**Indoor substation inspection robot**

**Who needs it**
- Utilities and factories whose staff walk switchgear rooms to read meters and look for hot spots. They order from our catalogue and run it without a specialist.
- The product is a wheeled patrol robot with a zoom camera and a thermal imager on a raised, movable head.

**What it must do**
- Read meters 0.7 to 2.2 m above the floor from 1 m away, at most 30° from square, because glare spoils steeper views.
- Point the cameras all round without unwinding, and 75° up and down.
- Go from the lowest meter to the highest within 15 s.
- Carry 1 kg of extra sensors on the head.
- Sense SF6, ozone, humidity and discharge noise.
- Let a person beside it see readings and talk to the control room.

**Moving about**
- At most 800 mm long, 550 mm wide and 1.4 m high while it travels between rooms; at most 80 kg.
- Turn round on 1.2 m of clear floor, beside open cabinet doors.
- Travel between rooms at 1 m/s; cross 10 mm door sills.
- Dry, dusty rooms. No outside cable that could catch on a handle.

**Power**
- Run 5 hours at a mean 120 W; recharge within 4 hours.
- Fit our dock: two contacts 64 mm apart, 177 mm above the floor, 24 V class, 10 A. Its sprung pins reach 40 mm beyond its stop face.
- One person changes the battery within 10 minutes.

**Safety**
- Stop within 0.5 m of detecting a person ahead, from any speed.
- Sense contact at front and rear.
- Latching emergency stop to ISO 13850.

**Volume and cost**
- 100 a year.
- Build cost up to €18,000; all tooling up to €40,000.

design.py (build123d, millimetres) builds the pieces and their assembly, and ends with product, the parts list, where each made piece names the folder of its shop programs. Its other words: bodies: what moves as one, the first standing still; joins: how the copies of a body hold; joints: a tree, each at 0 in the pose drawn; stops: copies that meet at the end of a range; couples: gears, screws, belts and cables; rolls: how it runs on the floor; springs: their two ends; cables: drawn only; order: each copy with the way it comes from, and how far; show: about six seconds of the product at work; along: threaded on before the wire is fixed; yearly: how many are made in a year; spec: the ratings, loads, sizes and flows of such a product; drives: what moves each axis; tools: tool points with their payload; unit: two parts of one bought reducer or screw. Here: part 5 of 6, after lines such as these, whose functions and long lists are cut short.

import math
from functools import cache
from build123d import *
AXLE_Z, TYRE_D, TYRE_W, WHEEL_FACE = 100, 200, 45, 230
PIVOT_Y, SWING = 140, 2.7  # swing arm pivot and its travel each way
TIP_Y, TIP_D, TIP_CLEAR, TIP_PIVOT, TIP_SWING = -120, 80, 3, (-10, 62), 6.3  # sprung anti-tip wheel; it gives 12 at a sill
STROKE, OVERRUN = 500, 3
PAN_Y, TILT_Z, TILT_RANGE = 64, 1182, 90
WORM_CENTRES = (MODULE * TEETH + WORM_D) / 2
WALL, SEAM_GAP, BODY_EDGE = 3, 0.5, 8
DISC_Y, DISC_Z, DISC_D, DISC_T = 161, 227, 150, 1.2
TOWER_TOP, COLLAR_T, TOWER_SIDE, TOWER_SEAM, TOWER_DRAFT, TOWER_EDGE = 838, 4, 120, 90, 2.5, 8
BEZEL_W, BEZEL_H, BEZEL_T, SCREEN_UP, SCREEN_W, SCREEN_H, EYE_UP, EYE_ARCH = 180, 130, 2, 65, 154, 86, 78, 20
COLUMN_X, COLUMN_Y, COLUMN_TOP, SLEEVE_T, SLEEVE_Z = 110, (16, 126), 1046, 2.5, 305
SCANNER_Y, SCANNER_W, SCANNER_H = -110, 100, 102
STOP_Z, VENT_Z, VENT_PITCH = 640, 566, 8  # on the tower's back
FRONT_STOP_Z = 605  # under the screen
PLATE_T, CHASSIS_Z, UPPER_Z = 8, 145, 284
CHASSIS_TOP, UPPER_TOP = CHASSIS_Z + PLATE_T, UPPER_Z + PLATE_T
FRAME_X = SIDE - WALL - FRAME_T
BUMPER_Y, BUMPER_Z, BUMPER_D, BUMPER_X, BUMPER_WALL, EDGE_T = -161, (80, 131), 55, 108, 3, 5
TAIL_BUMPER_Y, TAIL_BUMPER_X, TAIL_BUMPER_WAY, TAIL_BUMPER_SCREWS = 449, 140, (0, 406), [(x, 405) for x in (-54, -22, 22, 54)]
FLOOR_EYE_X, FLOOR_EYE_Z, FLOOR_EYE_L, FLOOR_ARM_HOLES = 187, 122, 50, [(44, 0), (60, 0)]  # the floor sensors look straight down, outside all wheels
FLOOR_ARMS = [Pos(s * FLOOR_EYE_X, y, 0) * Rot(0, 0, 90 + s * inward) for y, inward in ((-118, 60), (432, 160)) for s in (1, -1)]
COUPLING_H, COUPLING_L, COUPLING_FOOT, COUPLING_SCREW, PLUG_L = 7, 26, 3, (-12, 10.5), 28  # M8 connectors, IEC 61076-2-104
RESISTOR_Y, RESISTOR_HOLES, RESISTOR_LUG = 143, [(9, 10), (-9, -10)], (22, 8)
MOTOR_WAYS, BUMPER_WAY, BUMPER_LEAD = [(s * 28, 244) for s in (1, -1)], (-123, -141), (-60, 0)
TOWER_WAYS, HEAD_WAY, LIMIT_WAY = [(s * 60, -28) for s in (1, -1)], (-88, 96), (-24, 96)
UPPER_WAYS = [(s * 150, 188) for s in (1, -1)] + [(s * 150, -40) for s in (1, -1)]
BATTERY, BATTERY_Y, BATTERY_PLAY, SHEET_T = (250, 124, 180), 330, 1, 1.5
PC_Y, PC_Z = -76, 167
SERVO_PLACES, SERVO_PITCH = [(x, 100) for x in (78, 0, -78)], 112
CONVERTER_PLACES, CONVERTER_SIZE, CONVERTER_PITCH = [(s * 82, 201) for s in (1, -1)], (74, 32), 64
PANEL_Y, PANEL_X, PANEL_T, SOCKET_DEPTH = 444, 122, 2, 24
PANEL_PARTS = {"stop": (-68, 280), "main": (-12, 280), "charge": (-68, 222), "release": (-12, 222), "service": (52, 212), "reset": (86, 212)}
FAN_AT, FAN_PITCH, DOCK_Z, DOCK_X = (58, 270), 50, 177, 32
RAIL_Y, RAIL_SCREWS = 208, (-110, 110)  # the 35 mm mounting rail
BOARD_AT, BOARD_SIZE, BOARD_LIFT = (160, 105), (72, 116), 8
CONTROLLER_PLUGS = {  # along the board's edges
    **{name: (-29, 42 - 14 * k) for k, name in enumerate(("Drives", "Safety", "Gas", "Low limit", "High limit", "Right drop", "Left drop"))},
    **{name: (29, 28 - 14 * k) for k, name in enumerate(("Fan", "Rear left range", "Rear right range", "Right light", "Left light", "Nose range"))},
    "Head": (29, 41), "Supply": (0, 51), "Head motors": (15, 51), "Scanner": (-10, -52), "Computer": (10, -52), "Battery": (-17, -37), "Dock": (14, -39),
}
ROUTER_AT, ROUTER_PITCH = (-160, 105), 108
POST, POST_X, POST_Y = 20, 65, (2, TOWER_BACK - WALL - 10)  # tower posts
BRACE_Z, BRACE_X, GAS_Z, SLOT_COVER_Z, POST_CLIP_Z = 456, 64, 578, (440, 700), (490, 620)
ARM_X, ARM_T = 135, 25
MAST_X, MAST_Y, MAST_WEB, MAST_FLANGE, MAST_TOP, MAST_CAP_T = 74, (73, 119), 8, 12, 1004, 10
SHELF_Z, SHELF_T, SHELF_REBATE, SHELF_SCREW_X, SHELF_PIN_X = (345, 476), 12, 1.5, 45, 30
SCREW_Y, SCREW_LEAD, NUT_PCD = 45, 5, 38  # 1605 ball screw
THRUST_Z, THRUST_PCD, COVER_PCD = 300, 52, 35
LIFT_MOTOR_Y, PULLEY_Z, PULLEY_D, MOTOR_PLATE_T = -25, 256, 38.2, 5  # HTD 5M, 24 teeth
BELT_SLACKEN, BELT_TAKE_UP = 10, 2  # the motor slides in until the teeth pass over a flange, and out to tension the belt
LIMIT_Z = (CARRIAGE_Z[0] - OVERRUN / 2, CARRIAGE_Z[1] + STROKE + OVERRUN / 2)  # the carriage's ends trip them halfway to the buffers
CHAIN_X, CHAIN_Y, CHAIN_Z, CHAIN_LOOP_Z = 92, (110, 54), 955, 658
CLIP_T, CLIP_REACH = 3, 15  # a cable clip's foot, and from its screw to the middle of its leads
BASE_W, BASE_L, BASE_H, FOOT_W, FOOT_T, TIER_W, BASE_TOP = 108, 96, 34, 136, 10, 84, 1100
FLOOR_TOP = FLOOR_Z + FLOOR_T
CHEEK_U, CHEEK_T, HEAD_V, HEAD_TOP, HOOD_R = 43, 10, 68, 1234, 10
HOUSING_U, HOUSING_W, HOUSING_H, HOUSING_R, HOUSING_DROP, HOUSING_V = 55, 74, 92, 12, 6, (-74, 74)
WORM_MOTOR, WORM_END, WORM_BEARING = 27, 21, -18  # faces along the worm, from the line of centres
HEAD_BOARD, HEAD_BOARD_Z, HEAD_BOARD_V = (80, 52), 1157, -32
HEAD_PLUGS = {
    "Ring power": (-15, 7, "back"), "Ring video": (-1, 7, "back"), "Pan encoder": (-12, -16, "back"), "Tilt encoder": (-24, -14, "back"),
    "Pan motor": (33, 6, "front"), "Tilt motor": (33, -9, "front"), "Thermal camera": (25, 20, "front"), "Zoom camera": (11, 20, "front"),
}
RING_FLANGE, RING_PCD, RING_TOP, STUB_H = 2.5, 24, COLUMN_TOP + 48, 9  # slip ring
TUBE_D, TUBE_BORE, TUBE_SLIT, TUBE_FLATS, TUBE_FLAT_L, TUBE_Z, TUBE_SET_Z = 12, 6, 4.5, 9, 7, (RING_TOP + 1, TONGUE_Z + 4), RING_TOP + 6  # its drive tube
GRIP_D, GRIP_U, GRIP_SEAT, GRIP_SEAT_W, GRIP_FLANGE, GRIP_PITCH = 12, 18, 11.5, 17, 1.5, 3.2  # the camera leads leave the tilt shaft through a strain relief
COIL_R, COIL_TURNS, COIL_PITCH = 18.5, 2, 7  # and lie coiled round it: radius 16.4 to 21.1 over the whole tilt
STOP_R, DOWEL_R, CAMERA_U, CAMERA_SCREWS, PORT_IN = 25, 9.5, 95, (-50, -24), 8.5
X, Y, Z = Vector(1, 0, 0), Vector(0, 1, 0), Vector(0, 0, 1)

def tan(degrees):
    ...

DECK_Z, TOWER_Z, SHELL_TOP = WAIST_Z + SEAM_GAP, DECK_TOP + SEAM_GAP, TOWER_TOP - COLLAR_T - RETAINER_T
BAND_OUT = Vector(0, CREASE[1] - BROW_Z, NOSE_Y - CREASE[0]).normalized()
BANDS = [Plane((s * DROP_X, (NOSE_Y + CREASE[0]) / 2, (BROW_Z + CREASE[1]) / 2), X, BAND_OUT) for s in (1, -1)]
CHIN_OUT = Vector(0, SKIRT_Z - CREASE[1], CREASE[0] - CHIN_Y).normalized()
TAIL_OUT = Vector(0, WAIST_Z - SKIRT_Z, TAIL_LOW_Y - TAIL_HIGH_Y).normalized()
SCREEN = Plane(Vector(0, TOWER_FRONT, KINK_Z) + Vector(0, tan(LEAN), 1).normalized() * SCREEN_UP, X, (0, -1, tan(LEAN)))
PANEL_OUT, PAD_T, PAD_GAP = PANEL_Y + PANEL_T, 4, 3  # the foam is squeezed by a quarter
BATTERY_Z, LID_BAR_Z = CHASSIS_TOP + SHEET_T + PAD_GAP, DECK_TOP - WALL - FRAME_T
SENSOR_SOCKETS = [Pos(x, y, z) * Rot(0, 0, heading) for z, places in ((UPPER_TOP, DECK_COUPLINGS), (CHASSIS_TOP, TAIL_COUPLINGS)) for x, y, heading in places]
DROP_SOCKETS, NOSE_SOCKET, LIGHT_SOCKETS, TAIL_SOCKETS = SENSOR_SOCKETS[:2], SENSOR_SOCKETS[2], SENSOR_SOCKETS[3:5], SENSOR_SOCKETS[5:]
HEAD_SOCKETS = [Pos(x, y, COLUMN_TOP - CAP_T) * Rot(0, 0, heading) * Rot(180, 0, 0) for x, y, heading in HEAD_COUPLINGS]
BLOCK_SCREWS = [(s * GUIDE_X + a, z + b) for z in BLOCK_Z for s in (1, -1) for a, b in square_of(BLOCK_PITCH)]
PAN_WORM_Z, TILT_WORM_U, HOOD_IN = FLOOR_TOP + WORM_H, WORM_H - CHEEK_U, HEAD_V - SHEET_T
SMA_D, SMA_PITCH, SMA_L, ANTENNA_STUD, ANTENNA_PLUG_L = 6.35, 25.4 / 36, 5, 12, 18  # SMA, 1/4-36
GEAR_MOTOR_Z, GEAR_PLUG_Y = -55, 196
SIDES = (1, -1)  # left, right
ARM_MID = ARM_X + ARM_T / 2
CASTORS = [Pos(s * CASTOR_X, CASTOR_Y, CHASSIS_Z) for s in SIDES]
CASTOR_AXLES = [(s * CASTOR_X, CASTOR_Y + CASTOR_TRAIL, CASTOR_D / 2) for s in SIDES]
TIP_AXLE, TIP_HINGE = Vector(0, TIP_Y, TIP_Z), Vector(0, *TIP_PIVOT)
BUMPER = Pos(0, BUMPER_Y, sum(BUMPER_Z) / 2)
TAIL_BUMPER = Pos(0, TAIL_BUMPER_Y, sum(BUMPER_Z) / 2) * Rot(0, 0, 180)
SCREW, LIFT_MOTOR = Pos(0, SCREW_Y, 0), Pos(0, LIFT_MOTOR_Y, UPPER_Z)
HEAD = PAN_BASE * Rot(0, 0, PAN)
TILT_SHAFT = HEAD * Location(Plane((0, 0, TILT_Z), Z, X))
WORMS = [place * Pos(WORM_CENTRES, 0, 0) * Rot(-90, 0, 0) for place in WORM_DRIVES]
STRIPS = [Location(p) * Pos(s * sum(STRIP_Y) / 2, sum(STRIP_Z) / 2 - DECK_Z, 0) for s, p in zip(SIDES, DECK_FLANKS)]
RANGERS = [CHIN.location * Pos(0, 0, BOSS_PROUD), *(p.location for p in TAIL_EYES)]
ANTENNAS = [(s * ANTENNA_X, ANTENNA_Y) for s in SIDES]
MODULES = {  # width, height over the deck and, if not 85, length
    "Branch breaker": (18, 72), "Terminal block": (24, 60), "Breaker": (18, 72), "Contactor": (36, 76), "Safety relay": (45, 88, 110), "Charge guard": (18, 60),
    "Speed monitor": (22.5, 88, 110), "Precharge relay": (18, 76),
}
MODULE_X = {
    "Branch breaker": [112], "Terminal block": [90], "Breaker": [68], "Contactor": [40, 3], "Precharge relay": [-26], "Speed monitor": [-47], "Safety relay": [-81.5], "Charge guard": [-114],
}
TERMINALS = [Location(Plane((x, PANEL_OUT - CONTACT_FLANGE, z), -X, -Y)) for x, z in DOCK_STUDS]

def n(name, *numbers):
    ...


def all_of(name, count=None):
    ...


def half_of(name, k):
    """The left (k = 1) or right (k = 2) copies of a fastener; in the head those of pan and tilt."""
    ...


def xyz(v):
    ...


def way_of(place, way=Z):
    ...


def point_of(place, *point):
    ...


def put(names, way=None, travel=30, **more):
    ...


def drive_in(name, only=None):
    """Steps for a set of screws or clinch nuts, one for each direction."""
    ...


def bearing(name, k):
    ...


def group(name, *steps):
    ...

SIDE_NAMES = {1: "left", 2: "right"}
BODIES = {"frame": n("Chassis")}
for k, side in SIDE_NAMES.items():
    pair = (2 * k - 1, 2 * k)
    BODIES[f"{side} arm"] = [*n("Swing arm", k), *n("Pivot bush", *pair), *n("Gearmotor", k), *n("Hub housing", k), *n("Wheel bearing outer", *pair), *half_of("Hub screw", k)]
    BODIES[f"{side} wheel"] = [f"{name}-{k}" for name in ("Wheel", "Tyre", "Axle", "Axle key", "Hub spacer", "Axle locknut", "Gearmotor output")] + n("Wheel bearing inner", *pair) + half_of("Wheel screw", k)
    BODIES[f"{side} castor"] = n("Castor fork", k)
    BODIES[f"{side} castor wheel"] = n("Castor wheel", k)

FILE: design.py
BODIES |= {
    "anti-tip fork": ["Anti-tip fork-1", *n("Pivot pin", 3, 4), *n("Pivot clip", 3, 4)],
    "anti-tip wheel": n("Anti-tip wheel"),
    "lift rotor": ["Lift motor shaft-1", "Motor pulley-1", "Pulley set screw-2"],
    "lift screw": ["Ball screw-1", "Screw pulley-1", "Pulley set screw-1", "Thrust spacer-1", "Screw locknut-1", "Top bearing inner-1", *n("Thrust bearing inner", 1, 2)],
    "column": [
        *(f"{name}-1" for name in ("Carriage", "Ball nut", "Sleeve", "Sleeve back", "Column cap", "Chain head", "Pan base", "Pan spindle", "Pan spacer", "Slip ring", "Pan seal", "Spindle locknut", "Worm wheel", "Encoder ring", "Wheel set screw")),
        *n("Carriage shelf", 1, 2), *n("Shelf dowel", 1, 2), *all_of("Guide block", 4), *n("Pan bearing inner", 1, 2),
        "Lead tray-1", *(f"Head {lead} {half}-1" for lead in ("power", "video") for half in ("socket", "plug")), *all_of("Head socket screw"), *all_of("Lead tray screw"),
        *(c for name in ("Block screw", "Shelf screw", "Ball nut screw", "Chain head screw", "Sleeve screw", "Column cap screw", "Base screw", "Spindle screw", "Slip ring screw") for c in all_of(name)),
    ],
    "head": [
        *(f"{name}-1" for name in ("Pan neck", "Head floor", "Head hood", "Board bracket", "Head board", "Slip ring rotor", "Drive tube", "Tube set screw")),
        *all_of("Cheek dowel", 4), *all_of("Bracket dowel", 4), *all_of("Head standoff", 4), "Strain relief-2",
        *(c for name in ("Head cheek", "Tilt seal", "Worm bracket", "Stepper", "Read head", "Pan bearing outer", "Tilt bearing outer", "Worm bearing outer", "Worm thrust washer") for c in n(name, 1, 2)),
        *(c for name in ("Floor screw", "Cheek screw", "Hood screw", "Bracket screw", "Read head screw", "Stepper screw", "Board foot screw", "Head board screw") for c in all_of(name)),
    ],
    "pan worm": [f"{name}-1" for name in ("Worm", "Stepper shaft", "Worm set screw", "Worm bearing inner", "Worm thrust cage")],
    "tilt worm": [f"{name}-2" for name in ("Worm", "Stepper shaft", "Worm set screw", "Worm bearing inner", "Worm thrust cage")],
    "cameras": [
        *(f"{name}-1" for name in ("Tilt shaft", "Thermal housing", "Camera housing", "Stop pin", "Thermal bezel", "Camera bezel", "Germanium window", "Glass window", "Thermal camera", "Zoom camera")),
        *(c for name in ("Tilt bearing inner", "Housing dowel", "Hollow screw", "Housing plug", "Housing cap") for c in n(name, 1, 2)),
        "Worm wheel-2", "Encoder ring-2", "Wheel set screw-2", "Strain relief-1", *all_of("End plate screw"), *all_of("Camera screw"),
    ],
}


def joins(kind, copies, seats):
    """Each copy to its seat; the copies are shared evenly among the seats."""
    return [[copy, seats[k * len(seats) // len(copies)], kind] for k, copy in enumerate(copies)]


DECK_COVERS = ["Left deck cover-1", "Right deck cover-1"]
JOINS = [
    *joins("press", all_of("Cover nut"), ["Left frame-1", "Right frame-1"]), *joins("press", all_of("Panel clinch nut"), n("Rear frame")),
    *joins("press", all_of("Tray nut"), n("Computer tray")), *joins("press", all_of("Brace nut"), n("Tower brace")), *joins("press", all_of("Head standoff", 4), n("Board bracket")),
    *joins("press", all_of("Lid bar nut"), n("Lid bar")), *joins("press", all_of("Pivot bush", 6), [*n("Swing arm", 1, 2), "Anti-tip hanger-1"]),
    *joins("press", all_of("Clevis dowel", 4), n("Chassis")), *joins("press", all_of("Mast dowel", 4), n("Mast")), *joins("press", n("Shelf dowel", 1, 2), n("Carriage shelf", 1, 2)),
    *joins("press", all_of("Bracket dowel", 4), ["Head floor-1", "Head cheek-2"]), *joins("snap", all_of("Slot cover", 4), n("Tower post", 3, 4, 3, 4)),
    *joins("press", all_of("Lug insert", 4), ["Front lug-1", "Rear lug-1"]),  # knurled and melted in
    *joins("press", all_of("Wheel bearing outer", 4), n("Hub housing", 1, 2)), *joins("press", all_of("Wheel bearing inner", 4), n("Axle", 1, 2)),
    *joins("press", n("Thrust bearing outer", 1, 2), n("Thrust housing")), *joins("press", [*n("Thrust bearing inner", 1, 2), "Top bearing inner-1"], n("Ball screw")),  # locknut and cover clamp the 7001 pair
    ["Stop pin-1", "Thermal housing-1", "press"],
    *joins("press", n("Pan bearing outer", 1, 2), n("Pan neck")), *joins("press", n("Pan bearing inner", 1, 2), n("Pan spindle")),
    *joins("press", n("Tilt bearing outer", 1, 2), n("Head cheek", 1, 2)), *joins("press", n("Tilt bearing inner", 1, 2), n("Tilt shaft")),
    ["Pan seal-1", "Pan base-1", "press"], *joins("press", n("Tilt seal", 1, 2), n("Head cheek", 1, 2)),  # rubber cases and lips are drawn as they sit
    *joins("press", n("Worm bearing outer", 1, 2), n("Worm bracket", 1, 2)), *joins("press", n("Worm bearing inner", 1, 2), n("Worm", 1, 2)),
    *joins("press", all_of("Cheek dowel", 4), n("Head floor")), *joins("press", n("Housing dowel", 1, 2), n("Tilt shaft")),
    *joins("press", n("Housing plug", 1, 2), ["Thermal housing-1", "Camera housing-1"]),  # held by their ribs
    *joins("press", [*n("Motor grommet", 1, 2), *n("Lead grommet", 1, 2)], n("Chassis")),  # held by a second lip
    *joins("press", all_of("Bumper grommet", 3), ["Bumper plate-1", *n("Tail bumper plate", 1, 1)]), *joins("press", n("Strain relief", 1, 2), ["Tilt shaft-1", "Board bracket-1"]),  # likewise
    *joins("press", all_of("Wide grommet", 4) + all_of("Narrow grommet", 4), n("Upper deck")), ["Scanner grommet-1", "Scanner stand-1", "press"],  # likewise
    ["Encoder ring-2", "Tilt shaft-1", "glue"],  # retaining compound; the pan's ring is clamped by the locknut
    *joins("overmould", n("Tyre", 1, 2), n("Wheel", 1, 2)),
    ["Sleeve back-1", "Sleeve-1", "weld"],  # TIG, ground flush
    *joins("glue", all_of("Strip tape", 4), DECK_COVERS), *joins("glue", all_of("Strip tape", 4), n("Deck strip", 1, 2)), *joins("glue", n("Light bar", 1, 2), DECK_COVERS),
    *joins("glue", n("Speaker grille", 1, 2), ["Left cover-1", "Right cover-1"]),
    *joins("glue", [*n("Front insert", 1, 2), "Screen bezel-1", "Face camera-1", "Front lug-1"], n("Tower front")), *joins("glue", [*n("Foam tape", 1, 2), "Rear lug-1"], n("Tower rear")),
    *joins("glue", n("Rear insert", 1, 2), n("Foam tape", 1, 2)),
    *joins("glue", [*n("Drop sensor", 1, 2), "Sensor boss-1"], n("Nose cover")), ["Range sensor-1", "Sensor boss-1", "glue"], *joins("glue", n("Range sensor", 2, 3), n("Tail cover")),
    ["Bumper-1", "Bumper plate-1", "glue"], *joins("glue", ["Bumper switch-1", "Bumper core-1", *n("Bumper cap", 1, 2)], n("Bumper")), *joins("glue", n("Bump pad", 1, 2), n("Chassis")),
    ["Tail bumper-1", "Tail bumper plate-1", "glue"], *joins("glue", ["Tail bumper switch-1", "Tail bumper core-1", *n("Bumper cap", 3, 4)], n("Tail bumper")),
    *joins("glue", n("Battery pad", 1, 2), n("Battery tray")), ["Battery pad-3", "Battery strap-1", "glue"],
    ["Gas seal-1", "Gas module-1", "glue"],
    ["Germanium window-1", "Thermal bezel-1", "glue"], ["Glass window-1", "Camera bezel-1", "glue"],  # silicone
    *joins("snap", [c for name, places in MODULE_X.items() for c in all_of(name, len(places))], n("Mounting rail")),  # their own rail clips
]

HEAD_U, HEAD_BACK = way_of(HEAD, X), way_of(HEAD, Y)


def hinge(name, parent, point, axis, **more):
    return {"name": name, "type": "hinge", "on": parent, "moves": more.pop("moves", name), "at": xyz(point), "axis": xyz(axis), **more}

JOINTS = [
    *(hinge(f"{side} arm", "frame", (s * ARM_MID, PIVOT_Y, AXLE_Z), X, range=[-SWING, SWING]) for s, side in zip(SIDES, SIDE_NAMES.values())),  # sprung; the wheel droops into a dip
    *(hinge(f"{side} wheel", f"{side} arm", (s * (WHEEL_FACE - TYRE_W / 2), 0, AXLE_Z), X) for s, side in zip(SIDES, SIDE_NAMES.values())),
    *(hinge(f"{side} castor", "frame", place.position, Z) for place, side in zip(CASTORS, SIDE_NAMES.values())),
    *(hinge(f"{side} castor wheel", f"{side} castor", point, X) for point, side in zip(CASTOR_AXLES, SIDE_NAMES.values())),
    hinge("anti-tip fork", "frame", TIP_HINGE, -X, range=[0, TIP_SWING]), hinge("anti-tip wheel", "anti-tip fork", TIP_AXLE, X),
    {"name": "lift", "type": "slide", "on": "frame", "moves": "column", "at": [0, SCREW_Y, SHELF_Z[0]], "axis": [0, 0, 1], "range": [-OVERRUN, STROKE + OVERRUN]},
    hinge("lift screw", "frame", (0, SCREW_Y, THRUST_Z), Z), hinge("lift rotor", "frame", LIFT_MOTOR.position, Z),
    hinge("pan", "column", (0, PAN_Y, BASE_TOP), Z, moves="head"),
    hinge("tilt", "head", TILT_SHAFT.position, HEAD_U, moves="cameras", range=[-TILT_RANGE, TILT_RANGE]),
    *(hinge(f"{axis} worm", "head", place.position, way_of(place)) for axis, place in zip(("pan", "tilt"), WORMS)),
]


def drive_module(k):
    side, out = SIDE_NAMES[k], X * SIDES[k - 1]
    return [
        group(f"{side} hub", put(n("Hub housing", k)), put(bearing("Wheel bearing", 2 * k - 1), -out), put(n("Hub spacer", k), out, 40), put(bearing("Wheel bearing", 2 * k), out),
              put(n("Axle", k), out, 110), put(n("Axle locknut", k), -out, 70), put(n("Axle key", k), Y, 10)),
        group(f"{side} drive", put(n("Swing arm", k)), put(n("Pivot bush", 2 * k - 1), X), put(n("Pivot bush", 2 * k), -X), put(n("Gearmotor", k) + n("Gearmotor output", k), -out),
              put(f"@{side} hub", out, 70), drive_in("Hub screw", half_of("Hub screw", k))),
        put(n("Spring", k), -Z, 90), put(f"@{side} drive", -Z, 90), put(n("Pivot pin", k), out, 65), put(n("Pivot clip", k), -Z, 25),
        put(n("Droop washer", k), -Z), put(n("Droop plate", k), -Z), *drive_in("Droop screw", n("Droop screw", k)),
    ]


def bumper_steps(k, name, out, *more):
    return [
        group(name.lower(), put(n(name)), put(n(f"{name} switch"), X, 290), put(n(f"{name} core"), X, 290), put(n("Bumper cap", 2 * k - 1), Z.cross(out)), put(n("Bumper cap", 2 * k), out.cross(Z)),
              put(n(f"{name} plate"), -out), put(n("Bumper grommet", k), -out), *more),
        put(f"@{name.lower()}", out, 70),
    ]


def floor_sensor(k):
    return [
        group(f"floor sensor {k}", put(n("Floor sensor", k)), put(n("Floor sensor nut", 2 * k - 1), Z), put(n("Floor sensor arm", k), -Z), put(n("Floor sensor nut", 2 * k), -Z)),
        put(f"@floor sensor {k}", -Z, 40),
    ]


def plug_in(*numbers):
    """With the cover held just off the robot, on the slack of its leads."""
    return [put(n("Sensor plug", k), way_of(SENSOR_SOCKETS[k - 1], X), 8) for k in numbers]


def worm_drive(k, name):
    along = way_of(WORMS[k - 1])
    return [
        group(f"{name} motor", put(n("Stepper", k) + n("Stepper shaft", k)), put(n("Worm thrust washer", k) + n("Worm thrust cage", k), -along),
              put(n("Worm", k), -along), drive_in("Worm set screw", n("Worm set screw", k))),
        group(f"{name} drive", put(n("Worm bracket", k)), put(bearing("Worm bearing", k), along, 60), put(f"@{name} motor", along, 60), drive_in("Stepper screw", half_of("Stepper screw", k))),
    ]


def camera_steps(k, housing_name, camera_name, bezel_name, window_name):
    out, ends = HEAD_U * SIDES[k - 1], all_of("End plate screw")[8 * k - 8 : 8 * k]
    return [
        put(n("Housing dowel", k), out, 12), put(housing_name, out, 20), put(n("Hollow screw", k), path=[xyz(out * 18), xyz(HEAD_BACK * 100)]), put(n("Housing plug", k), out, 10),
        put(n(camera_name), -HEAD_BACK, 110), *drive_in("Camera screw", half_of("Camera screw", k)),
        group(f"bezel {k}", put(n(bezel_name)), put(n(window_name), HEAD_BACK, 10)), put(f"@bezel {k}", -HEAD_BACK), put(n("Housing cap", k), HEAD_BACK), *drive_in("End plate screw", ends),
    ]


LEFT_BLOCK_SCREWS, RIGHT_BLOCK_SCREWS = ([copy for copy, (x, _) in zip(all_of("Block screw"), BLOCK_SCREWS) if s * x > 0] for s in SIDES)
ORDER = group(
    "robot",
    put("Chassis-1"), put(all_of("Clevis dowel", 4), -Z),  # pressed in until they meet the anvil, flush with the plate's top
    put(n("Motor grommet", 1, 2) + n("Lead grommet", 1, 2), Z), put(n("Bump pad", 1, 2), -Z),
    put(n("Sensor socket", 6, 7), Z), drive_in("Socket screw", n("Socket screw", 6, 7)),
    put(n("Clevis", 1, 2), -Z), drive_in("Clevis screw"),
    put(all_of("Spring post", 3), -Z), drive_in("Spring post screw"),
    group("anti-tip", put("Anti-tip hanger-1"), put("Pivot bush-5", X), put("Pivot bush-6", -X), put("Anti-tip fork-1", -Z, 50), put("Anti-tip wheel-1", -Z, 60),
          put(n("Pivot pin", 3, 4), X, 65), put(n("Pivot clip", 3, 4), -Z, 25)),
    put("Anti-tip spring-1", -Z, 90), put("@anti-tip", -Z, 90), drive_in("Hanger screw"),
    put("Droop washer-3", -Z), put("Droop plate-3", -Z), drive_in("Droop screw", n("Droop screw", 3)),
    drive_module(1), drive_module(2),
    *(put([f"Castor {part}-{k}" for part in ("plate", "fork", "wheel")], -Z) for k in SIDE_NAMES), drive_in("Castor screw"),
    bumper_steps(1, "Bumper", -Y), bumper_steps(2, "Tail bumper", Y, put("Bumper grommet-3", -Z, 10)), drive_in("Bumper screw"),
    *(floor_sensor(k) for k in range(1, 5)), drive_in("Floor arm screw"),
    put(all_of("Servo drive", 3), Z), drive_in("Servo screw"), put(n("Converter", 1, 2), Z), drive_in("Converter screw"),
    group("tray", put("Computer tray-1"), drive_in("Tray nut")), put("@tray", Z), put("Battery tray-1", Z), drive_in("Tray screw"), put(n("Battery pad", 1, 2), Z, 40),
    put("Computer-1", Z), drive_in("Computer screw"),
    group("panel", put("Rear frame-1"), drive_in("Panel clinch nut"), put("Dock block-1", Y), drive_in("Dock screw"),
          put(n("Contact sleeve", 1, 2), -Y), put(n("Dock contact", 1, 2), Y), drive_in("Contact screw"), put(n("Ring terminal", 1, 2), -Y), put(n("Terminal nut", 1, 2), -Y),
          put("Fan-1", -Y), put("Fan guard-1", -Y), put("Fan filter-1", Y), drive_in("Fan screw"), put(all_of("Fan nut", 4), -Y),
          put(["Stop button-1", "Main switch-1", "Brake release-1", "Reset button-1", "Charging socket-1", "Service socket-1"], Y, 45), put(all_of("Panel nut", 6), -Y, 45)),
    put("@panel", Z), drive_in("Panel screw"), put(all_of("Deck post", 4), Z), drive_in("Post foot screw"),
    group("thrust", put("Thrust housing-1"), put(bearing("Thrust bearing", 1), Z), put(bearing("Thrust bearing", 2), Z), put("Thrust cover-1", Z), drive_in("Thrust cover screw")),
    *(group(f"shelf {k}", put(n("Carriage shelf", k)), put(n("Shelf dowel", k), Y)) for k in (1, 2)),
    group("mast", put("Mast-1"), put(n("Mast dowel", 1, 2), -Z), put(n("Mast dowel", 3, 4), Z)),
    group("carriage", put("Carriage-1"), put("@shelf 1", -Y), put("@shelf 2", -Y), drive_in("Shelf screw"), put(all_of("Guide block", 4), Y), drive_in("Block screw", LEFT_BLOCK_SCREWS),
          put(["Ball screw-1", "Ball nut-1"], -Z, 720), drive_in("Ball nut screw"), put("@thrust", -Z, 80), put("Thrust spacer-1", -Z, 50), put("Screw locknut-1", -Z, 40)),
    group("motor", put("Motor plate-1"), put(["Lift motor-1", "Lift motor shaft-1"], Z), drive_in("Motor screw"), put("Motor pulley-1", -Z), drive_in("Pulley set screw", n("Pulley set screw", 2))),
    group("sleeve", put("Sleeve-1"), put("Sleeve back-1", Y)),
    group("mast cap", put("Mast cap-1"), put(n("Buffer", 3, 4), -Z)),
    group("column cap", put("Column cap-1"), put("Lead tray-1", -Z), drive_in("Lead tray screw"), put("Chain head-1", -Z), drive_in("Chain head screw"),
          put(["Head power socket-1", "Head video socket-1"], -Z), drive_in("Head socket screw")),  # held over the sleeve: the chain, with its leads in it, draws out that far
    group("lift", put("Upper deck-1"), put(all_of("Wide grommet", 4) + all_of("Narrow grommet", 4), Z),
          put(all_of("Sensor socket", 5), Z), drive_in("Socket screw", all_of("Socket screw", 5)), put("Precharge resistor-1", Z), drive_in("Resistor screw"),
          put("@mast", Z), drive_in("Mast screw"), put(n("Guide rail", 1, 2), -Y), drive_in("Rail screw"),
          put(n("Limit switch", 1, 2), -Y), drive_in("Limit screw"), put("Chain foot-1", X), drive_in("Chain foot screw"), put(n("Buffer", 1, 2), Z),
          put("@carriage", Z, 760), drive_in("Block screw", RIGHT_BLOCK_SCREWS), drive_in("Thrust screw"),  # the rail aligns the right blocks, the nut the thrust housing
          put(bearing("Top bearing", 1), Z), put("@mast cap", Z), drive_in("Mast cap screw"),
          put(all_of("Cable clip", 5), -X), put("Cable clip-6", Z), drive_in("Clip screw", all_of("Clip screw", 6)),
          put("Screw pulley-1", -Z), drive_in("Pulley set screw", n("Pulley set screw", 1)), put("@motor", path=[xyz(Y * BELT_SLACKEN), xyz(-Z * 120)]),
          put("Belt-1", in_place="wound"), drive_in("Motor plate screw"),  # the belt is laid over the flanges with the motor slid inward, and tensioned as it slides out
          put("@sleeve", Z, 730), drive_in("Sleeve screw"), put("@column cap", Z, 50), drive_in("Column cap screw"),
          put(all_of("Tower post", 4), Z), drive_in("Tower post screw"), put(all_of("Cover pillar", 4) + n("Lid pillar", 1, 2) + n("Nose pillar", 1, 2), Z), drive_in("Pillar screw")),
    put("@lift", Z, 60), drive_in("Post head screw"),
    put("Mounting rail-1", Z), drive_in("Mounting rail screw"), put([c for name, places in MODULE_X.items() for c in all_of(name, len(places))], Z),
    put("Router-1", Z), drive_in("Router screw"), put(all_of("Board standoff", 4), Z), put("Controller board-1", Z), drive_in("Board screw"),
    put("Battery-1", Z, 260), group("strap", put("Battery strap-1"), put("Battery pad-3", -Z, 200)), put("@strap", Z, 260), drive_in("Strap screw"),
    *([group(f"{side} frame", put(f"{side.title()} frame-1"), drive_in("Cover nut", half_of("Cover nut", k)), put(n("Speaker", k), -X * s), drive_in("Speaker screw", half_of("Speaker screw", k)),
             put(n("Speaker nut", *range(4 * k - 3, 4 * k + 1)), -X * s, 12)),
       put(f"@{side} frame", X * s, 60)] for s, (k, side) in zip(SIDES, SIDE_NAMES.items())), drive_in("Frame screw"),
    group("lid bar", put("Lid bar-1"), drive_in("Lid bar nut")), put("@lid bar", Z), drive_in("Lid bar screw"),
    put(all_of("T-nut", 4), Z, 420), put(n("T-nut", 5, 6, 7, 8), Z, 360), group("brace", put("Tower brace-1"), drive_in("Brace nut")), put("@brace", -Y), drive_in("Brace screw"),
    put("Gas module-1", Y), drive_in("Gas module screw"), put("Gas seal-1", Y), put(n("Cable clip", 7, 8), -Y), drive_in("Clip screw", n("Clip screw", 7, 8)),
    put(n("Slot cover", 1, 2), X, 10), put(n("Slot cover", 3, 4), -X, 10),
    group("scanner", put(["Scanner-1", "Scanner window-1", "Scanner lamp-1"]), put("Scanner stand-1", -Z), put("Scanner grommet-1", -Z), drive_in("Scanner screw")), put("@scanner", Z), drive_in("Stand screw"),
    group("front lug", put("Front lug-1"), put(n("Lug insert", 1, 2), Z)), group("rear lug", put("Rear lug-1"), put(n("Lug insert", 3, 4), Z)),
    group("tower front", put("Tower front-1"), put("@front lug", Y), put(["Screen-1", "Face camera-1"], -SCREEN.z_dir), drive_in("Screen screw"), put("Screen bezel-1", SCREEN.z_dir),
          put("Front insert-1", X), put("Front insert-2", -X), put("Stop button-3", -Y, 45), put("Panel nut-8", Y, 45)),
    group("tower rear", put("Tower rear-1"), put("@rear lug", -Y), put("Stop button-2", Y, 45), put("Panel nut-7", -Y, 45),
          put("Foam tape-1", X), put("Foam tape-2", -X), put("Rear insert-1", X), put("Rear insert-2", -X)),
    put("@tower front", path=[xyz(Z * 30), xyz(-Y * 160)]), drive_in("Tower screw", n("Tower screw", 1, 2)),  # the front shell lifts over the scanner
    group("collar", put("Tower collar-1"), put("Wiper-1", -Z), put("Wiper retainer-1", -Z), put(n("Antenna", 1, 2), Z), put(n("Antenna nut", 1, 2), -Z)),
    put("@collar", Z, 230), drive_in("Collar screw"), put(n("Antenna plug", 1, 2), -Z, 10),  # through the tower's open back
    put("@tower rear", Y, 110), drive_in("Tower screw", n("Tower screw", 3, 4)), drive_in("Lug screw"),
    *([group(f"{side} deck", put(DECK_COVERS[k - 1]), put(n("Strip tape", 2 * k - 1, 2 * k), X * s), put(n("Deck strip", k), X * s), put(n("Light bar", k), -X * s)),
       *plug_in(3 + k), put(f"@{side} deck", X * s, 215)] for s, (k, side) in zip(SIDES, SIDE_NAMES.items())),
    drive_in("Deck screw"),
    group("nose", put("Nose cover-1"), put("Sensor boss-1", CHIN_OUT), put(n("Drop sensor", 1, 2), BAND_OUT), put("Range sensor-1", CHIN_OUT)), plug_in(1, 2, 3), put("@nose", -Y, 150),
    *([group(f"{side} cover", put(f"{side.title()} cover-1"), put(n("Speaker grille", k), X * s)), put(f"@{side} cover", X * s, 40)] for s, (k, side) in zip(SIDES, SIDE_NAMES.items())),
    group("tail", put("Tail cover-1"), put(n("Range sensor", 2, 3), TAIL_OUT)), plug_in(6, 7), put("@tail", Y, 130),
    drive_in("Cover screw"), drive_in("Nose screw"), put("Rear lid-1", Z, 80), drive_in("Lid screw"),
    *([group(f"{side} wheel", put(n("Wheel", k)), put(n("Tyre", k), in_place="poured")), put(f"@{side} wheel", X * s, 60)]  # cured on the wheel in a mould
      for s, (k, side) in zip(SIDES, SIDE_NAMES.items())), drive_in("Wheel screw"),
    group("slip ring", put(["Slip ring-1", "Slip ring rotor-1"]), put("Drive tube-1", Z), drive_in("Tube set screw")),
    group("pan base", put("Pan base-1"), put("Pan spindle-1", Z, 60), drive_in("Spindle screw"), put("Pan seal-1", Z, 85),
          put("@slip ring", -Z, 130), drive_in("Slip ring screw")),  # its rotor's two plugs, 12 wide at most, go ahead through the spindle
    put(["Head power plug-1", "Head video plug-1"], path=[xyz(-X * 12), xyz(Z * 30)]),  # with the base held 70 over the cap; the slack folds into the tray
    put("@pan base", Z), drive_in("Base screw"),
    group("neck", put("Pan neck-1"), put(bearing("Pan bearing", 1), -Z), put("Pan spacer-1", Z, 45), put(bearing("Pan bearing", 2), Z), put("Head floor-1", Z), drive_in("Floor screw"),
          put(n("Cheek dowel", 1, 2), HEAD_U, 10), put(n("Cheek dowel", 3, 4), -HEAD_U, 10)),
    put("@neck", Z, 95), put("Encoder ring-1", Z, 45), put("Worm wheel-1", Z, 40), put("Spindle locknut-1", Z), drive_in("Wheel set screw", n("Wheel set screw", 1)),
    put("Read head-1", -HEAD_U), drive_in("Read head screw", half_of("Read head screw", 1)),
    worm_drive(1, "pan"), put("@pan drive", HEAD_U), put(n("Bracket dowel", 1, 2), Z, 12), drive_in("Bracket screw", half_of("Bracket screw", 1)),
    group("board bracket", put("Board bracket-1"), put(all_of("Head standoff", 4), HEAD_BACK, 12)), put("@board bracket", Z), drive_in("Board foot screw"),
    put("Head board-1", -HEAD_BACK), drive_in("Head board screw"),
    group("tilt shaft", put("Tilt shaft-1"), put("Worm wheel-2", -HEAD_U, 50), drive_in("Wheel set screw", n("Wheel set screw", 2)), put("Encoder ring-2", -HEAD_U)),
    worm_drive(2, "tilt"),
    group("right cheek", put("Head cheek-2"), put(bearing("Tilt bearing", 2), HEAD_U), put("Read head-2", HEAD_U), drive_in("Read head screw", half_of("Read head screw", 2)),
          put("@tilt shaft", HEAD_U, 40), put("@tilt drive", Z), put(n("Bracket dowel", 3, 4), HEAD_U, 12), drive_in("Bracket screw", half_of("Bracket screw", 2))),
    group("left cheek", put("Head cheek-1"), put(bearing("Tilt bearing", 1), -HEAD_U)),
    put("@right cheek", -HEAD_U, 120), put("@left cheek", HEAD_U), drive_in("Cheek screw"),
    put("Tilt seal-1", HEAD_U), put("Tilt seal-2", -HEAD_U),  # last: through their empty seats a tube backs each inner ring while the shaft is pressed in
    group("thermal housing", put("Thermal housing-1"), put("Stop pin-1", -HEAD_U, 10)),
    camera_steps(1, "@thermal housing", "Thermal camera", "Thermal bezel", "Germanium window"), camera_steps(2, "Camera housing-1", "Zoom camera", "Camera bezel", "Glass window"),
    put("Strain relief-1", Z, 10), put("Strain relief-2", -HEAD_BACK, 10),  # the camera leads are drawn through the tightened hollow screws, wound round the shaft and plugged in
    put("Head hood-1", Z, 125), drive_in("Hood screw"),
)["steps"]

# ---------------------------------------------------------------- wiring
RED, BLUE, GREY_LEAD, BLACK_LEAD, ORANGE, YELLOW = (f"{colour} rubber" for colour in ("red", "blue", "grey", "black", "orange", "yellow"))


def cable(d, finish, *moves, body="frame", place=Location()):
    """Straight runs with bends of 3.1 diameters' radius.

    A move is a point, a pair (level to there), a number (plumb to that height) or the name of the body that carries what follows.
    """
    run, point = [], None
    for move in moves:
        if isinstance(move, str):
            body = move
            continue
        point = (*point[:2], move) if isinstance(move, (int, float)) else (*move, point[2]) if len(move) == 2 else move
        run.append((body, (place * Pos(point)).position))
    ways = [(b - a).normalized() for (_, a), (_, b) in zip(run, run[1:])]
    through = [(*run[0], ways[0])]
    for (body, corner), u, v in zip(run[1:], ways, ways[1:]):
        reach = 3.1 * d * tan(u.get_angle(v) / 2)
        through += [(body, corner - u * reach, u), (body, corner + v * reach, v)]
    through.append((*run[-1], ways[-1]))
    return {"d": d, "finish": finish, "through": [[body, xyz(point), xyz(way)] for body, point, way in through]}


def onto(point):
    return point[:2], point[2]


def terminal(name, k, x, y):
    """On the shoulder of a rail module; y is negative at the front."""
    return MODULE_X[name][k - 1] + x, RAIL_Y + y, UPPER_TOP + MODULES[name][1] - 18


def plug(name, x=0):
    return BOARD_AT[0] + CONTROLLER_PLUGS[name][0] + x, BOARD_AT[1] + CONTROLLER_PLUGS[name][1], UPPER_TOP + BOARD_LIFT + 1.6


def head_plug(name, reach):
    """Out of a socket of the head board."""
    u, up, side = HEAD_PLUGS[name]
    face = HEAD_BOARD_V + SHEET_T - BOARD_LIFT - (1.6 if side == "front" else 0)
    return (u, face, HEAD_BOARD_Z + up), (u, face + (-reach if side == "front" else reach))


def servo(k, x, y):
    return SERVO_PLACES[k - 1][0] + x, SERVO_PLACES[k - 1][1] + y, CHASSIS_TOP + 40


def converter(k, x, y):
    """Its inputs lie at the back, its outputs at the front."""
    return CONVERTER_PLACES[k - 1][0] + x, CONVERTER_PLACES[k - 1][1] + y, CHASSIS_TOP + CONVERTER_SIZE[1]


def router(x, y):
    return ROUTER_AT[0] + x, ROUTER_AT[1] + y, UPPER_TOP + 38


def computer(x, y):
    """Down at y and into a socket at the computer's back."""
    return (x, y), PC_Z + 21, (x, PC_Y + 66)


def deck_way(k, x, y):
    return UPPER_WAYS[k][0] + x, UPPER_WAYS[k][1] + y


def behind(place, depth, reach, x=0, y=0):
    """Out of the back of a unit that sits in a cover."""
    return point_of(place, x, y, -depth), point_of(place, x, y, -depth - reach)


def panel_part(kind, y, way):
    """On the top (way 1) or the underside (way -1) of a part in the rear panel."""
    return PANEL_PARTS[kind][0], y, PANEL_PARTS[kind][1] + way * 10.5


def panel_side(kind, y):
    return PANEL_PARTS[kind][0] - 10.5, y, PANEL_PARTS[kind][1]


def socket(kind, reach, up=0):
    """Along its axis out of a socket in the rear panel."""
    x, z = PANEL_PARTS[kind]
    return (x, PANEL_OUT - SOCKET_DEPTH, z + up), (x, PANEL_OUT - SOCKET_DEPTH - reach)


def from_socket(place, reach):
    """Out of the back of an M8 socket."""
    return [point_of(place, -COUPLING_L - x, 0, COUPLING_H) for x in (0, reach)]


def from_plug(place, reach):
    """Out of the plug in that socket."""
    return [point_of(place, PLUG_L + x, 0, COUPLING_H) for x in (0, reach)]


def floor_lead(k):
    return point_of(FLOOR_ARMS[k - 1], 0, 0, FLOOR_EYE_Z + FLOOR_EYE_L)


def relay(x, y):
    return terminal("Safety relay", 1, x, y)


def dock_lead(k, y):
    x, barrel, z = point_of(TERMINALS[k], 17, 0, 2.8)
    return (x, barrel, z), (x - 14, barrel), (x - 14, y)


def round_battery(y, z, end, lane=0):
    """From behind the battery along its right side to a terminal, so that pack and strap lift straight out."""
    return (-LANE_X - lane, y), z, (-LANE_X - lane, end[1]), *onto(end)


def from_key(y, z):
    """From the brake release, low along the battery's right side."""
    return panel_part("release", y, 1), z, (6 - LANE_X, y), (6 - LANE_X, 256)


def battery(x):
    return x, BATTERY_Y - 44, BATTERY_Z + BATTERY[2] + (16 if x > 0 else 12)


def down_post(side, slot):
    """Under the cover of a rear post's outer (1) or inner (-1) slot, out of the sleeve's reach."""
    x, y, (low, high) = lambda out: side * (POST_X + slot * out), POST_Y[1], SLOT_COVER_Z
    return (x(30), y, high + 35 + 20 * slot), high + 35, (x(5.7), y), low - 15, (x(17), y, low - 35)


def through_post_clips(x):
    return (CLIP_REACH - POST_X + x, POST_Y[0] - POST / 2 - CLIP_OUT, POST_CLIP_Z[1] + 25), POST_CLIP_Z[0] - 20


def up_mast(y, over):
    """From under the deck, through the clips on the mast's right flange, to that height over its cap."""
    y += HEAD_WAY[1]
    return (HEAD_WAY[0] + 3, y), UPPER_TOP + 15, (-MAST_X - CLIP_OUT, y, UPPER_TOP + 55), CAP_TOP + over


def to_head_socket(k, y, x):
    """Up the mast, across its cap and through the drag chain."""
    row, (fixed, moving) = HEAD_WAY[1] + y, ((CHAIN_X + x, leg) for leg in CHAIN_Y)
    across = (-30, row), (10, row, CAP_TOP + CLIP_OUT), (MAST_X - 4 + x / 2, row)
    end, corner = from_socket(HEAD_SOCKETS[k], 7)
    return *up_mast(y, 11), *across, fixed, CHAIN_LOOP_Z, "column", moving, CAP_TOP + 10 + x, (CHAIN_X + x / 2 - 22, CHAIN_Y[1]), corner, end


def camera_lead(name, side, *inside):
    """From the camera along the tilt shaft's bore and out of its strain relief, in a loose coil round the shaft, and through the ear to the head board."""
    u, bend, top = GRIP_U + side * GRIP_PITCH / 2, 3.1 * 3, GRIP_SEAT + GRIP_FLANGE
    end, (plugged, ahead) = u + COIL_TURNS * COIL_PITCH, head_plug(name, 10)
    lead = cable(3, BLUE, *inside, (u, 0), TILT_Z + top, body="cameras", place=HEAD)
    arch = [("cameras", math.degrees(math.atan2(bend, top)), math.hypot(bend, top) + bend), ("cameras", 90, COIL_R + 2)]
    for body, angle, r in arch + [("cameras" if a <= 180 * COIL_TURNS else "head", a, COIL_R) for a in range(180, 360 * COIL_TURNS, 90)]:
        place = HEAD * Pos(u + COIL_PITCH * angle / 360, 0, TILT_Z) * Rot(angle, 0, 0) * Pos(0, 0, r)
        lead["through"].append([body, xyz(place.position), xyz(way_of(place, -Y))])
    lead["through"] += cable(3, BLUE, (end, 0, TILT_Z + COIL_R), (end, ahead[1]), (*ahead, plugged[2]), plugged, body="head", place=HEAD)["through"]
    return lead


LANE_X, PLUG_X, LIMIT_Y, CAP_TOP, CLIP_OUT = 168, ARM_X + GEAR_MOTOR_Z - 28, LIMIT_WAY[1], MAST_TOP + MAST_CAP_T, 4
POWER = [  # single cores: 4.5 is 6 mm2, 3.5 is 2.5 mm2
    cable(4.5, RED, battery(78), 371, *onto(terminal("Breaker", 1, 0, 32))),
    cable(4.5, RED, terminal("Breaker", 1, 0, -28), 374, *onto(terminal("Terminal block", 1, -8, 30))),
    cable(4.5, BLACK_LEAD, battery(98), 371, *onto(terminal("Terminal block", 1, 6, 36))),
    cable(4.5, RED, terminal("Terminal block", 1, -8, -38), 367, *onto(terminal("Contactor", 1, 10, -38))),
    cable(4.5, RED, terminal("Contactor", 1, 10, 28), 367, *onto(terminal("Contactor", 2, 10, 28))),
    cable(4.5, RED, terminal("Contactor", 2, 10, -33), 380, deck_way(0, -9, -11), 240, *onto(servo(1, 6, 0))),
    cable(4.5, BLACK_LEAD, terminal("Terminal block", 1, 8, -39), 374, deck_way(0, -3, -14), 234, *onto(servo(1, 13, 0))),
    *(cable(4.5, colour, servo(k, -x, 0), z, *onto(servo(k + 1, x, 0))) for k in (1, 2) for colour, x, z in ((RED, 6, 218), (BLACK_LEAD, 13, 211))),
    *(cable(4.5, colour, terminal("Terminal block", 1, x, -27), 372, *onto(terminal("Branch breaker", 1, x, 32))) for colour, x in ((RED, -3), (BLACK_LEAD, 4))),
    cable(3.5, RED, terminal("Branch breaker", 1, -4, -32), 362, deck_way(0, -15, -1), 222, *onto(converter(1, 10, 30))),
    cable(3.5, BLACK_LEAD, terminal("Branch breaker", 1, 2, -26), 370, deck_way(0, -14, 4), 204, *onto(converter(1, 18, 30))),
    *(cable(3.5, colour, converter(1, -x, 30), z, *onto(converter(2, x, 30))) for colour, x, z in ((RED, 10, 204), (BLACK_LEAD, 18, 198))),
    cable(5, GREY_LEAD, converter(1, 10, -30), 214, deck_way(0, -2, -1), 340, *onto(plug("Supply"))),
    cable(3, GREY_LEAD, converter(1, -10, -30), 238, deck_way(1, 10, -8), 374, *onto(relay(-17, -28))),
    cable(4, GREY_LEAD, converter(2, -18, -30), 208, deck_way(1, -8, -2), 350, *onto(router(-4, 0))),
    cable(5, GREY_LEAD, converter(2, -6, -30), 254, *computer(-64, 20)),
]
CHARGING = [
    cable(3.5, RED, *dock_lead(0, 408), *round_battery(408, 347, terminal("Charge guard", 1, -6, 28))),
    cable(3.5, BLACK_LEAD, *dock_lead(1, 413), *round_battery(413, 352, terminal("Charge guard", 1, -2, 28))),
    cable(3.5, RED, *socket("charge", 12, 2.5), (-100, 410), *round_battery(418, 357, terminal("Charge guard", 1, 2, 28))),
    cable(3.5, BLACK_LEAD, *socket("charge", 12, -2.5), (-100, 410), *round_battery(423, 362, terminal("Charge guard", 1, 6, 28))),
    *(cable(3.5, colour, terminal("Charge guard", 1, x, 39), 368, *onto(battery(x - 99))) for colour, x in ((RED, -3), (BLACK_LEAD, 3))),
    cable(3, GREY_LEAD, panel_part("main", 414, 1), 304, (6 - LANE_X, 414), 375, (6 - LANE_X, BATTERY_Y - 44), *onto(battery(-90))),
    cable(3, BLUE, battery(-84), 380, (-84, 254), (130, 254), (143, 200), *onto(plug("Battery"))),
    cable(3, GREY_LEAD, terminal("Charge guard", 1, 4, -34), 400, (174, 174), *onto(plug("Dock"))),
]
MOTORS = [
    *(cable(7, ORANGE, (s * PLUG_X, GEAR_PLUG_Y, AXLE_Z), (hole[0], GEAR_PLUG_Y), "frame", hole, 226, *onto(servo(k, 0, 30)), body=f"{side} arm")
      for s, side, hole, k in zip(SIDES, SIDE_NAMES.values(), MOTOR_WAYS, (1, 3))),
    cable(7, ORANGE, (28, LIFT_MOTOR_Y, UPPER_Z + 98), (TOWER_WAYS[0][0], LIFT_MOTOR_Y), 246, *onto(servo(2, 0, 30))),
    cable(4, BLUE, plug("Drives"), 330, deck_way(0, 3, -13), 272, (124, 110), *onto(servo(1, 12, -30))),
    *(cable(4, BLUE, servo(k, -12, -30), 208, *onto(servo(k + 1, 12, -30))) for k in (1, 2)),
    cable(4, BLUE, servo(3, -12, -30), 217, (-122, 90), (-122, 188), deck_way(1, 2, 0), 396, *onto(relay(0, -26))),
]
BRAKE_RELEASE = [
    cable(3, GREY_LEAD, *from_key(428, 254), deck_way(1, -4, 12), 348, *onto(terminal("Charge guard", 1, -4, -28))),
    cable(3, GREY_LEAD, *from_key(422, 249), (64, 256), *onto(servo(1, -14, 30))),
    cable(3, GREY_LEAD, *from_key(416, 244), (-112, 256), *onto(servo(3, -14, 30))),
]
PRECHARGE = [  # across the second contactor's first pole; 2.5 is 1 mm2
    cable(2.5, RED, terminal("Contactor", 2, 5, 28), 360, *onto(terminal("Precharge relay", 1, 4, 28))),
    *(cable(2.5, RED, (s * RESISTOR_LUG[0], RESISTOR_Y, UPPER_TOP + RESISTOR_LUG[1]), 366, *onto(end))
      for s, end in zip(SIDES, (terminal("Contactor", 2, 15, -33), terminal("Precharge relay", 1, 0, -28)))),
]
FEEDBACK = [  # in series through both mirror contacts and the precharge relay's break contact
    cable(2, YELLOW, relay(12, -40), 378, *onto(terminal("Contactor", 1, -4, -40))),
    cable(2, YELLOW, terminal("Contactor", 1, -12, -40), 360, *onto(terminal("Contactor", 2, 2, -40))),
    cable(2, YELLOW, terminal("Contactor", 2, -6, -40), 360, *onto(terminal("Precharge relay", 1, 4, -40))),
    cable(2, YELLOW, terminal("Precharge relay", 1, -4, -40), 372, *onto(relay(18, -40))),
]
GUARDS = [
    cable(2, YELLOW, point_of(BUMPER, BUMPER_LEAD[0], -BUMPER_WALL, BUMPER_LEAD[1]), (BUMPER_LEAD[0], BUMPER_WAY[1]), BUMPER_WAY, 272, (-112, -85),
          deck_way(3, 8, 0), 378, (-122, 158), *onto(relay(-17, -50))),
    cable(2, YELLOW, point_of(TAIL_BUMPER, 0, -BUMPER_WALL, 0), TAIL_BUMPER_WAY, 171, (-130, 402), *round_battery(385, 394, relay(7, 28), 6)),
    cable(3, YELLOW, floor_lead(1), 264, (160, -88), (-130, -88), deck_way(3, 2, 0), 377, (-128, 170), *onto(relay(-17, -38))),
    cable(3, YELLOW, floor_lead(2), 264, deck_way(3, -4, 0), 382, (-134, 170), *onto(relay(-11, -38))),
    cable(3, YELLOW, floor_lead(3), 186, (160, 399), (-130, 399), *round_battery(380, 390, relay(1, 28), 6)),
    cable(3, YELLOW, floor_lead(4), 196, *round_battery(390, 398, relay(13, 28), 6)),
    cable(3, YELLOW, (0, SCANNER_Y - 6, DECK_Z), 304, (0, -54), (-122, -54), (-122, 0), 384, (-122, 164), *onto(relay(-17, -44))),  # the scanner's field outputs
    cable(3, YELLOW, (0, SCANNER_Y + 6, DECK_Z), 308, (0, -54), (-122, -54), (-122, -4), 388, (-122, 164), *onto(relay(-11, -44))),  # its field-select inputs
    cable(3, YELLOW, servo(1, 14, 30), 233, (84, 200), deck_way(1, 6, 13), 386, *onto(terminal("Speed monitor", 1, -5, 28))),  # the wheels' encoders
    cable(3, YELLOW, servo(3, 14, 30), 249, (-64, 194), deck_way(1, 1, 6), 391, (-126, 200), *onto(terminal("Speed monitor", 1, 5, 28))),
    cable(2, YELLOW, terminal("Speed monitor", 1, -2, -28), 372, *onto(relay(14, -28))),
]
STOPS = [
    cable(3, YELLOW, panel_side("stop", 428), *round_battery(428, 375, relay(-17, 28))),
    cable(3, YELLOW, panel_part("release", 422, -1), 200, (-100, 422), *round_battery(432, 380, relay(-11, 28))),
    cable(3, YELLOW, panel_part("reset", 428, -1), 190, (-100, 428), *round_battery(436, 385, relay(-5, 28))),
    cable(3, YELLOW, (0, 160, STOP_Z - 10.5), GAS_Z + 26, (-30, 160), 690, *down_post(-1, -1), 378, (-48, 159), *onto(relay(14, -49))),  # its loop lets the shell come off
    cable(3, YELLOW, (0, -24, FRONT_STOP_Z - 10.5), 560, (22, -24), 608, (44, -14), 400, (-122, -14), (-122, 155), *onto(relay(-4, -53))),  # likewise
    *(cable(3, YELLOW, relay(x, 40), z, *onto(terminal("Contactor", k, 0, 40))) for k, x, z in ((1, 10, 380), (2, 18, 374))),
    cable(2, YELLOW, relay(18, 34), 370, *onto(terminal("Precharge relay", 1, -4, 34))),
    cable(3, YELLOW, relay(-9, -26), 390, deck_way(1, 13, -1), 236, (-116, 70), *onto(servo(3, -5, -30))),  # quick stop and both channels of safe torque off
    *(cable(3, YELLOW, servo(k + 1, 5, -30), 215, *onto(servo(k, -5, -30))) for k in (1, 2)),
    cable(3, YELLOW, relay(18, -44), 386, (118, 164), *onto(plug("Safety"))),
    cable(2, RED, plug("Head motors", -1.25), 388, *onto(terminal("Contactor", 1, -10, -26))),
    cable(2, RED, terminal("Contactor", 1, -10, 34), 360, *onto(terminal("Contactor", 2, -10, 34))),
    cable(2, RED, terminal("Contactor", 2, -10, -26), 392, *onto(plug("Head motors", 1.25))),
]
SENSORS = [
    cable(3, GREY_LEAD, (-16, LIMIT_Y + 5, LIMIT_Z[0]), (-26, LIMIT_Y + 5), 272, (100, 200), deck_way(0, -3, 9), 346, (174, 192), (168, 172), (146, 122), *onto(plug("Low limit"))),
    cable(3, GREY_LEAD, plug("High limit"), 352, (153, 100), deck_way(0, 3, 14), 260, (100, 202), (-60, 160), *up_mast(6, 6), (0, LIMIT_Y + 6), LIMIT_Z[1] + 9),
    cable(3, GREY_LEAD, *from_socket(DROP_SOCKETS[0], 12), (120, -48), (126, 10), 328, *onto(plug("Left drop"))),
    cable(3, GREY_LEAD, *from_socket(DROP_SOCKETS[1], 18), (72, -72), (114, -40), (118, 16), 333, *onto(plug("Right drop"))),
    cable(3, GREY_LEAD, *from_socket(NOSE_SOCKET, 12), (126, -54), (134, -20), 338, (160, 61), *onto(plug("Nose range"))),
    cable(3, GREY_LEAD, *from_socket(TAIL_SOCKETS[0], 12), 336, (LANE_X, 340), (LANE_X, 160), *onto(plug("Rear left range"))),
    cable(3, GREY_LEAD, *from_socket(TAIL_SOCKETS[1], 12), 342, (-148, 399), (LANE_X, 399), (LANE_X, 160), *onto(plug("Rear right range"))),
    cable(3, GREY_LEAD, (FAN_AT[0], PANEL_Y - 10, FAN_AT[1] + 30), 330, (LANE_X, 430), (LANE_X, 180), *onto(plug("Fan"))),
    cable(3, GREY_LEAD, (30, 160, GAS_Z + 14), 690, *down_post(1, -1), 380, (48, 159), (116, 159), *onto(plug("Gas"))),
    cable(3, GREY_LEAD, *from_socket(LIGHT_SOCKETS[0], 12), 320, (195, -10), (195, 62), *onto(plug("Left light"))),
    cable(3, GREY_LEAD, *from_socket(LIGHT_SOCKETS[1], 42), (68, -66), (106, -36), (108, -10), 362, *onto(plug("Right light"))),
    cable(5, BLACK_LEAD, (5, SCANNER_Y, DECK_Z), 313, (5, -62), (128, -62), (146, -4), 348, *onto(plug("Scanner"))),
    cable(5, BLUE, (-5, SCANNER_Y, DECK_Z), 313, (-5, -62), (-160, -62), (-160, 0), 350, *onto(router(-6, -30))),
]

COVER_LEADS = [  # each lies in a loop that is longer than its cover's travel, and is unplugged with the cover off
    *(cable(3, GREY_LEAD, *from_plug(place, 14), 318, (place.position.X, -104), (s * 165, -104), (s * 165, -138, 303), *behind(band.location, 14, 26)[::-1])
      for s, place, band in zip(SIDES, DROP_SOCKETS, BANDS)),
    cable(3, GREY_LEAD, *from_plug(NOSE_SOCKET, 10), 200, (60, -154), 255, (0, -152), *behind(RANGERS[0], 14, 18)[::-1]),
    *(cable(3, GREY_LEAD, *behind(ranger, 14, 14), 310, (place.position.X, 441), *from_plug(place, 13)[::-1]) for place, ranger in zip(TAIL_SOCKETS, RANGERS[1:])),
    *(cable(3, GREY_LEAD, *behind(strip, WALL + 4, 30, -s * 114), (place.position.X, 127), 392, (place.position.X, 41), *from_plug(place, 11)[::-1])
      for s, place, strip in zip(SIDES, LIGHT_SOCKETS, STRIPS)),
]
DATA = [
    cable(4, BLUE, plug("Computer"), 354, (154, 36), deck_way(2, 4, 8), 253, *computer(34, 22)),
    cable(5, BLUE, router(8, -30), 358, deck_way(3, -4, 8), 248, *computer(2, 30)),
    cable(5, BLUE, *socket("service", 17), 260, (-120, 405), (-LANE_X - 12, 398), 358, (-LANE_X - 12, 270), (-LANE_X - 2, 230), *onto(router(-14, 0))),
    cable(5, BLACK_LEAD, *behind(SCREEN.location, 15, 17, -50), (24, -12), 630, (-14, -12), 676, (-52, -12), *through_post_clips(-2), (-62, -26, 400), 240, *computer(-28, 12)),  # looped, so that the shell comes off
    cable(3, BLACK_LEAD, *behind(SCREEN.location, 12, 9, 0, EYE_UP), 690, (-23, -3), 745, (-46, -3), 664, *through_post_clips(4), (-56, -31, 400), 230, *computer(-36, 6)),  # likewise
    *(cable(3, BLACK_LEAD, (s * (FRAME_X - 42), DISC_Y, DISC_Z), (s * 130, DISC_Y), (s * 130, 36), *computer(x, 36)) for s, x in zip(SIDES, (62, -55))),
    cable(3, BLACK_LEAD, (*ANTENNAS[0], TOWER_TOP - ANTENNA_STUD - ANTENNA_PLUG_L), 785, *down_post(1, 1), 392, (82, 160), (-110, 160), *onto(router(-6, 30))),
    cable(3, BLACK_LEAD, (*ANTENNAS[1], TOWER_TOP - ANTENNA_STUD - ANTENNA_PLUG_L), 785, *down_post(-1, 1), 372, *onto(router(3, 30))),
]
HEAD_WIRING = [
    cable(5, GREY_LEAD, plug("Head"), 350, deck_way(0, 9, 1), 266, (146, 150), (-50, 140), *to_head_socket(0, -5.4, 3)),
    cable(5, BLUE, router(14, 30), 360, deck_way(1, 2, -12), 266, *to_head_socket(1, 0, -3)),
    *(cable(2.7, colour, *from_plug(place, reach), (place.position.X - PLUG_L - reach, y), (x, PAN_Y + x), COLUMN_TOP - RING_FLANGE, body="column")  # the slip ring's own leads, looped in the tray
      for colour, place, reach, y, x in zip((GREY_LEAD, BLUE), HEAD_SOCKETS, (47, 43), (84, 80), (1.5, -1.5))),
    *(cable(*run, body="head", place=HEAD) for run in (
        *((2.7, colour, *head_plug(name, 9), (0, -16, TUBE_Z[1] + 0.6 + v), (0, v), RING_TOP + STUB_H) for name, colour, v in (("Ring power", GREY_LEAD, -1.4), ("Ring video", BLUE, 1.4))),
        (3, ORANGE, *head_plug("Pan motor", 14), 1224, (WORM_CENTRES, WORM_MOTOR + 29.5), PAN_WORM_Z + 26),
        (3, ORANGE, *head_plug("Tilt motor", 18), TILT_Z + WORM_CENTRES, (TILT_WORM_U + 26, -58)),
        (2, GREY_LEAD, *head_plug("Pan encoder", 12), (-28, 0), FLOOR_TOP + 4),
        (2, GREY_LEAD, *head_plug("Tilt encoder", 12), (-30, 0, 1154), (4 - CHEEK_U, 0)),
    )),
    camera_lead("Thermal camera", 1, (CAMERA_U, HOUSING_V[0] + 58, TILT_Z - 2), (CAMERA_U, 0)),
    camera_lead("Zoom camera", -1, (20 - CAMERA_U, 0, TILT_Z - 2)),
]

# Rails
#   25.6 V  battery, 40 A fuse, 32 A breaker, terminal block; 5 A on average. The main switch works the pack's on-off input.
#   29.2 V  charging, 10 A, 2.5 mm2: dock contacts and socket, through the charge guard (15 A fuse; its diode keeps the bare contacts dead).
#   25.6 V  drives, 32 A: the first poles of two contactors in series; two cores of 6 mm2 to servo drive 1, and on to 2 and 3.
#           The first contactor closes on an open circuit. The precharge relay then fills the drives' 3 mF through 4.7 ohm (5.4 A, 0.3 s), and the second closes on 1.4 V, 31 A.
#   25.6 V  converters, 11 A: 6 mm2 to the 16 A branch breaker, 2.5 mm2 behind it.
#   25.6 V  brake release: the charge guard's 3 A fuse, from the pack's charging port or, if the pack is dead, from a charger in the socket.
#   24 V    converter 1, 5 A: safety relay with speed monitor and floor sensors, controller board; from the board's fuses scanner, head board, fan, lights, gas module, limit switches.
#   24 V    pan and tilt motors, 1 A: from the board's "Head motors" plug through the second poles of both contactors, then on a core of their own to the head.
#   12 V    converter 2, 10 A: computer, router; screen and face camera through the computer. The cameras have 12 V from the head board.
#   5 V     made on each board: processors, range and drop sensors, pan and tilt encoders.
# Motors, brakes and encoders
#   left wheel, lift, right wheel: servo drives 1, 2, 3 (20 A peak for 17 A), each by one orange cable with phases, brake and encoder; CAN from the controller board, and on to the safety relay.
#   pan, tilt: the head board's two stepper drivers (1.3 A) and encoder inputs; both 24 V rails, RS-485 and Ethernet by drag chain and slip ring.
#   The wheel drives are set to 1 m/s at most, and to 0.5 m/s with the lift raised. They brake at 1.5 m/s2 from over 0.6 m/s, and at 2.5 m/s2 from less.
# Emergency stop, which latches: the three stop buttons and the key switch's break contacts
#   The safety relay works the drives' quick-stop inputs at once; 0.8 s later it takes their torque off and drops both contactors: all five motors are dead, and the brakes shut.
#   The reset button closes them again, but only if the feedback loop shows that both contactors and the precharge relay have opened.
# Protective stop, which clears itself: scanner, bumpers, floor sensors
#   Quick stop, with the contactors closed; if the speed monitor doesn't see the wheels slow down, torque off. The robot goes on 2 s after the cause has gone.
#   The speed monitor reads both wheels' encoders. By it the relay selects the scanner's field, and stops the drives if they outrun that field:
#     ahead to 1 m/s      0.6 m before the bumper and 0.6 m wide, for a stop of 0.43 m
#     ahead to 0.6 m/s    0.25 m, for a stop of 0.13 m
#     ahead to 0.3 m/s    no field. The bumper trips within 4 mm and the robot stops in 24 more, of the 31 before the nose touches
#     on the spot         0.1 m round the nose, R350 from the axle's middle; the tail's corners move at 0.3 m/s at most, and press with 116 N when the tyres slip
#     astern to 0.2 m/s   the tail bumper trips within 4 mm and the robot stops in 12 more, of the 24 before the tail touches
#   A blocked field, a pressed bumper or a floor sensor that has lost the floor bars only the travel toward it, so the robot can back away.
#   The floor sensors look down 118 ahead of the tyres, and beside the tail's corners, 97 behind the castors' wheels as these trail in reverse: enough for 0.6 m/s.
#   Faster than that, the drop sensors in the nose must see the floor in both wheels' tracks.
#   The key switch's make contacts free the wheel brakes by one lead each to drives 1 and 3, never the lift's. While it is turned the relay can't be reset.
# Sensors
#   scanner and cameras: router, Ethernet. Screen, face camera, speakers: computer. Controller board: range and drop sensors, limit switches, gas module, fan,
#   lights, the pack's gauge (charge, current and temperature by CAN) and the dock contacts' voltage (the charge guard's sense output).
CABLES = POWER + CHARGING + MOTORS + BRAKE_RELEASE + PRECHARGE + FEEDBACK + GUARDS + STOPS + SENSORS + COVER_LEADS + DATA + HEAD_WIRING
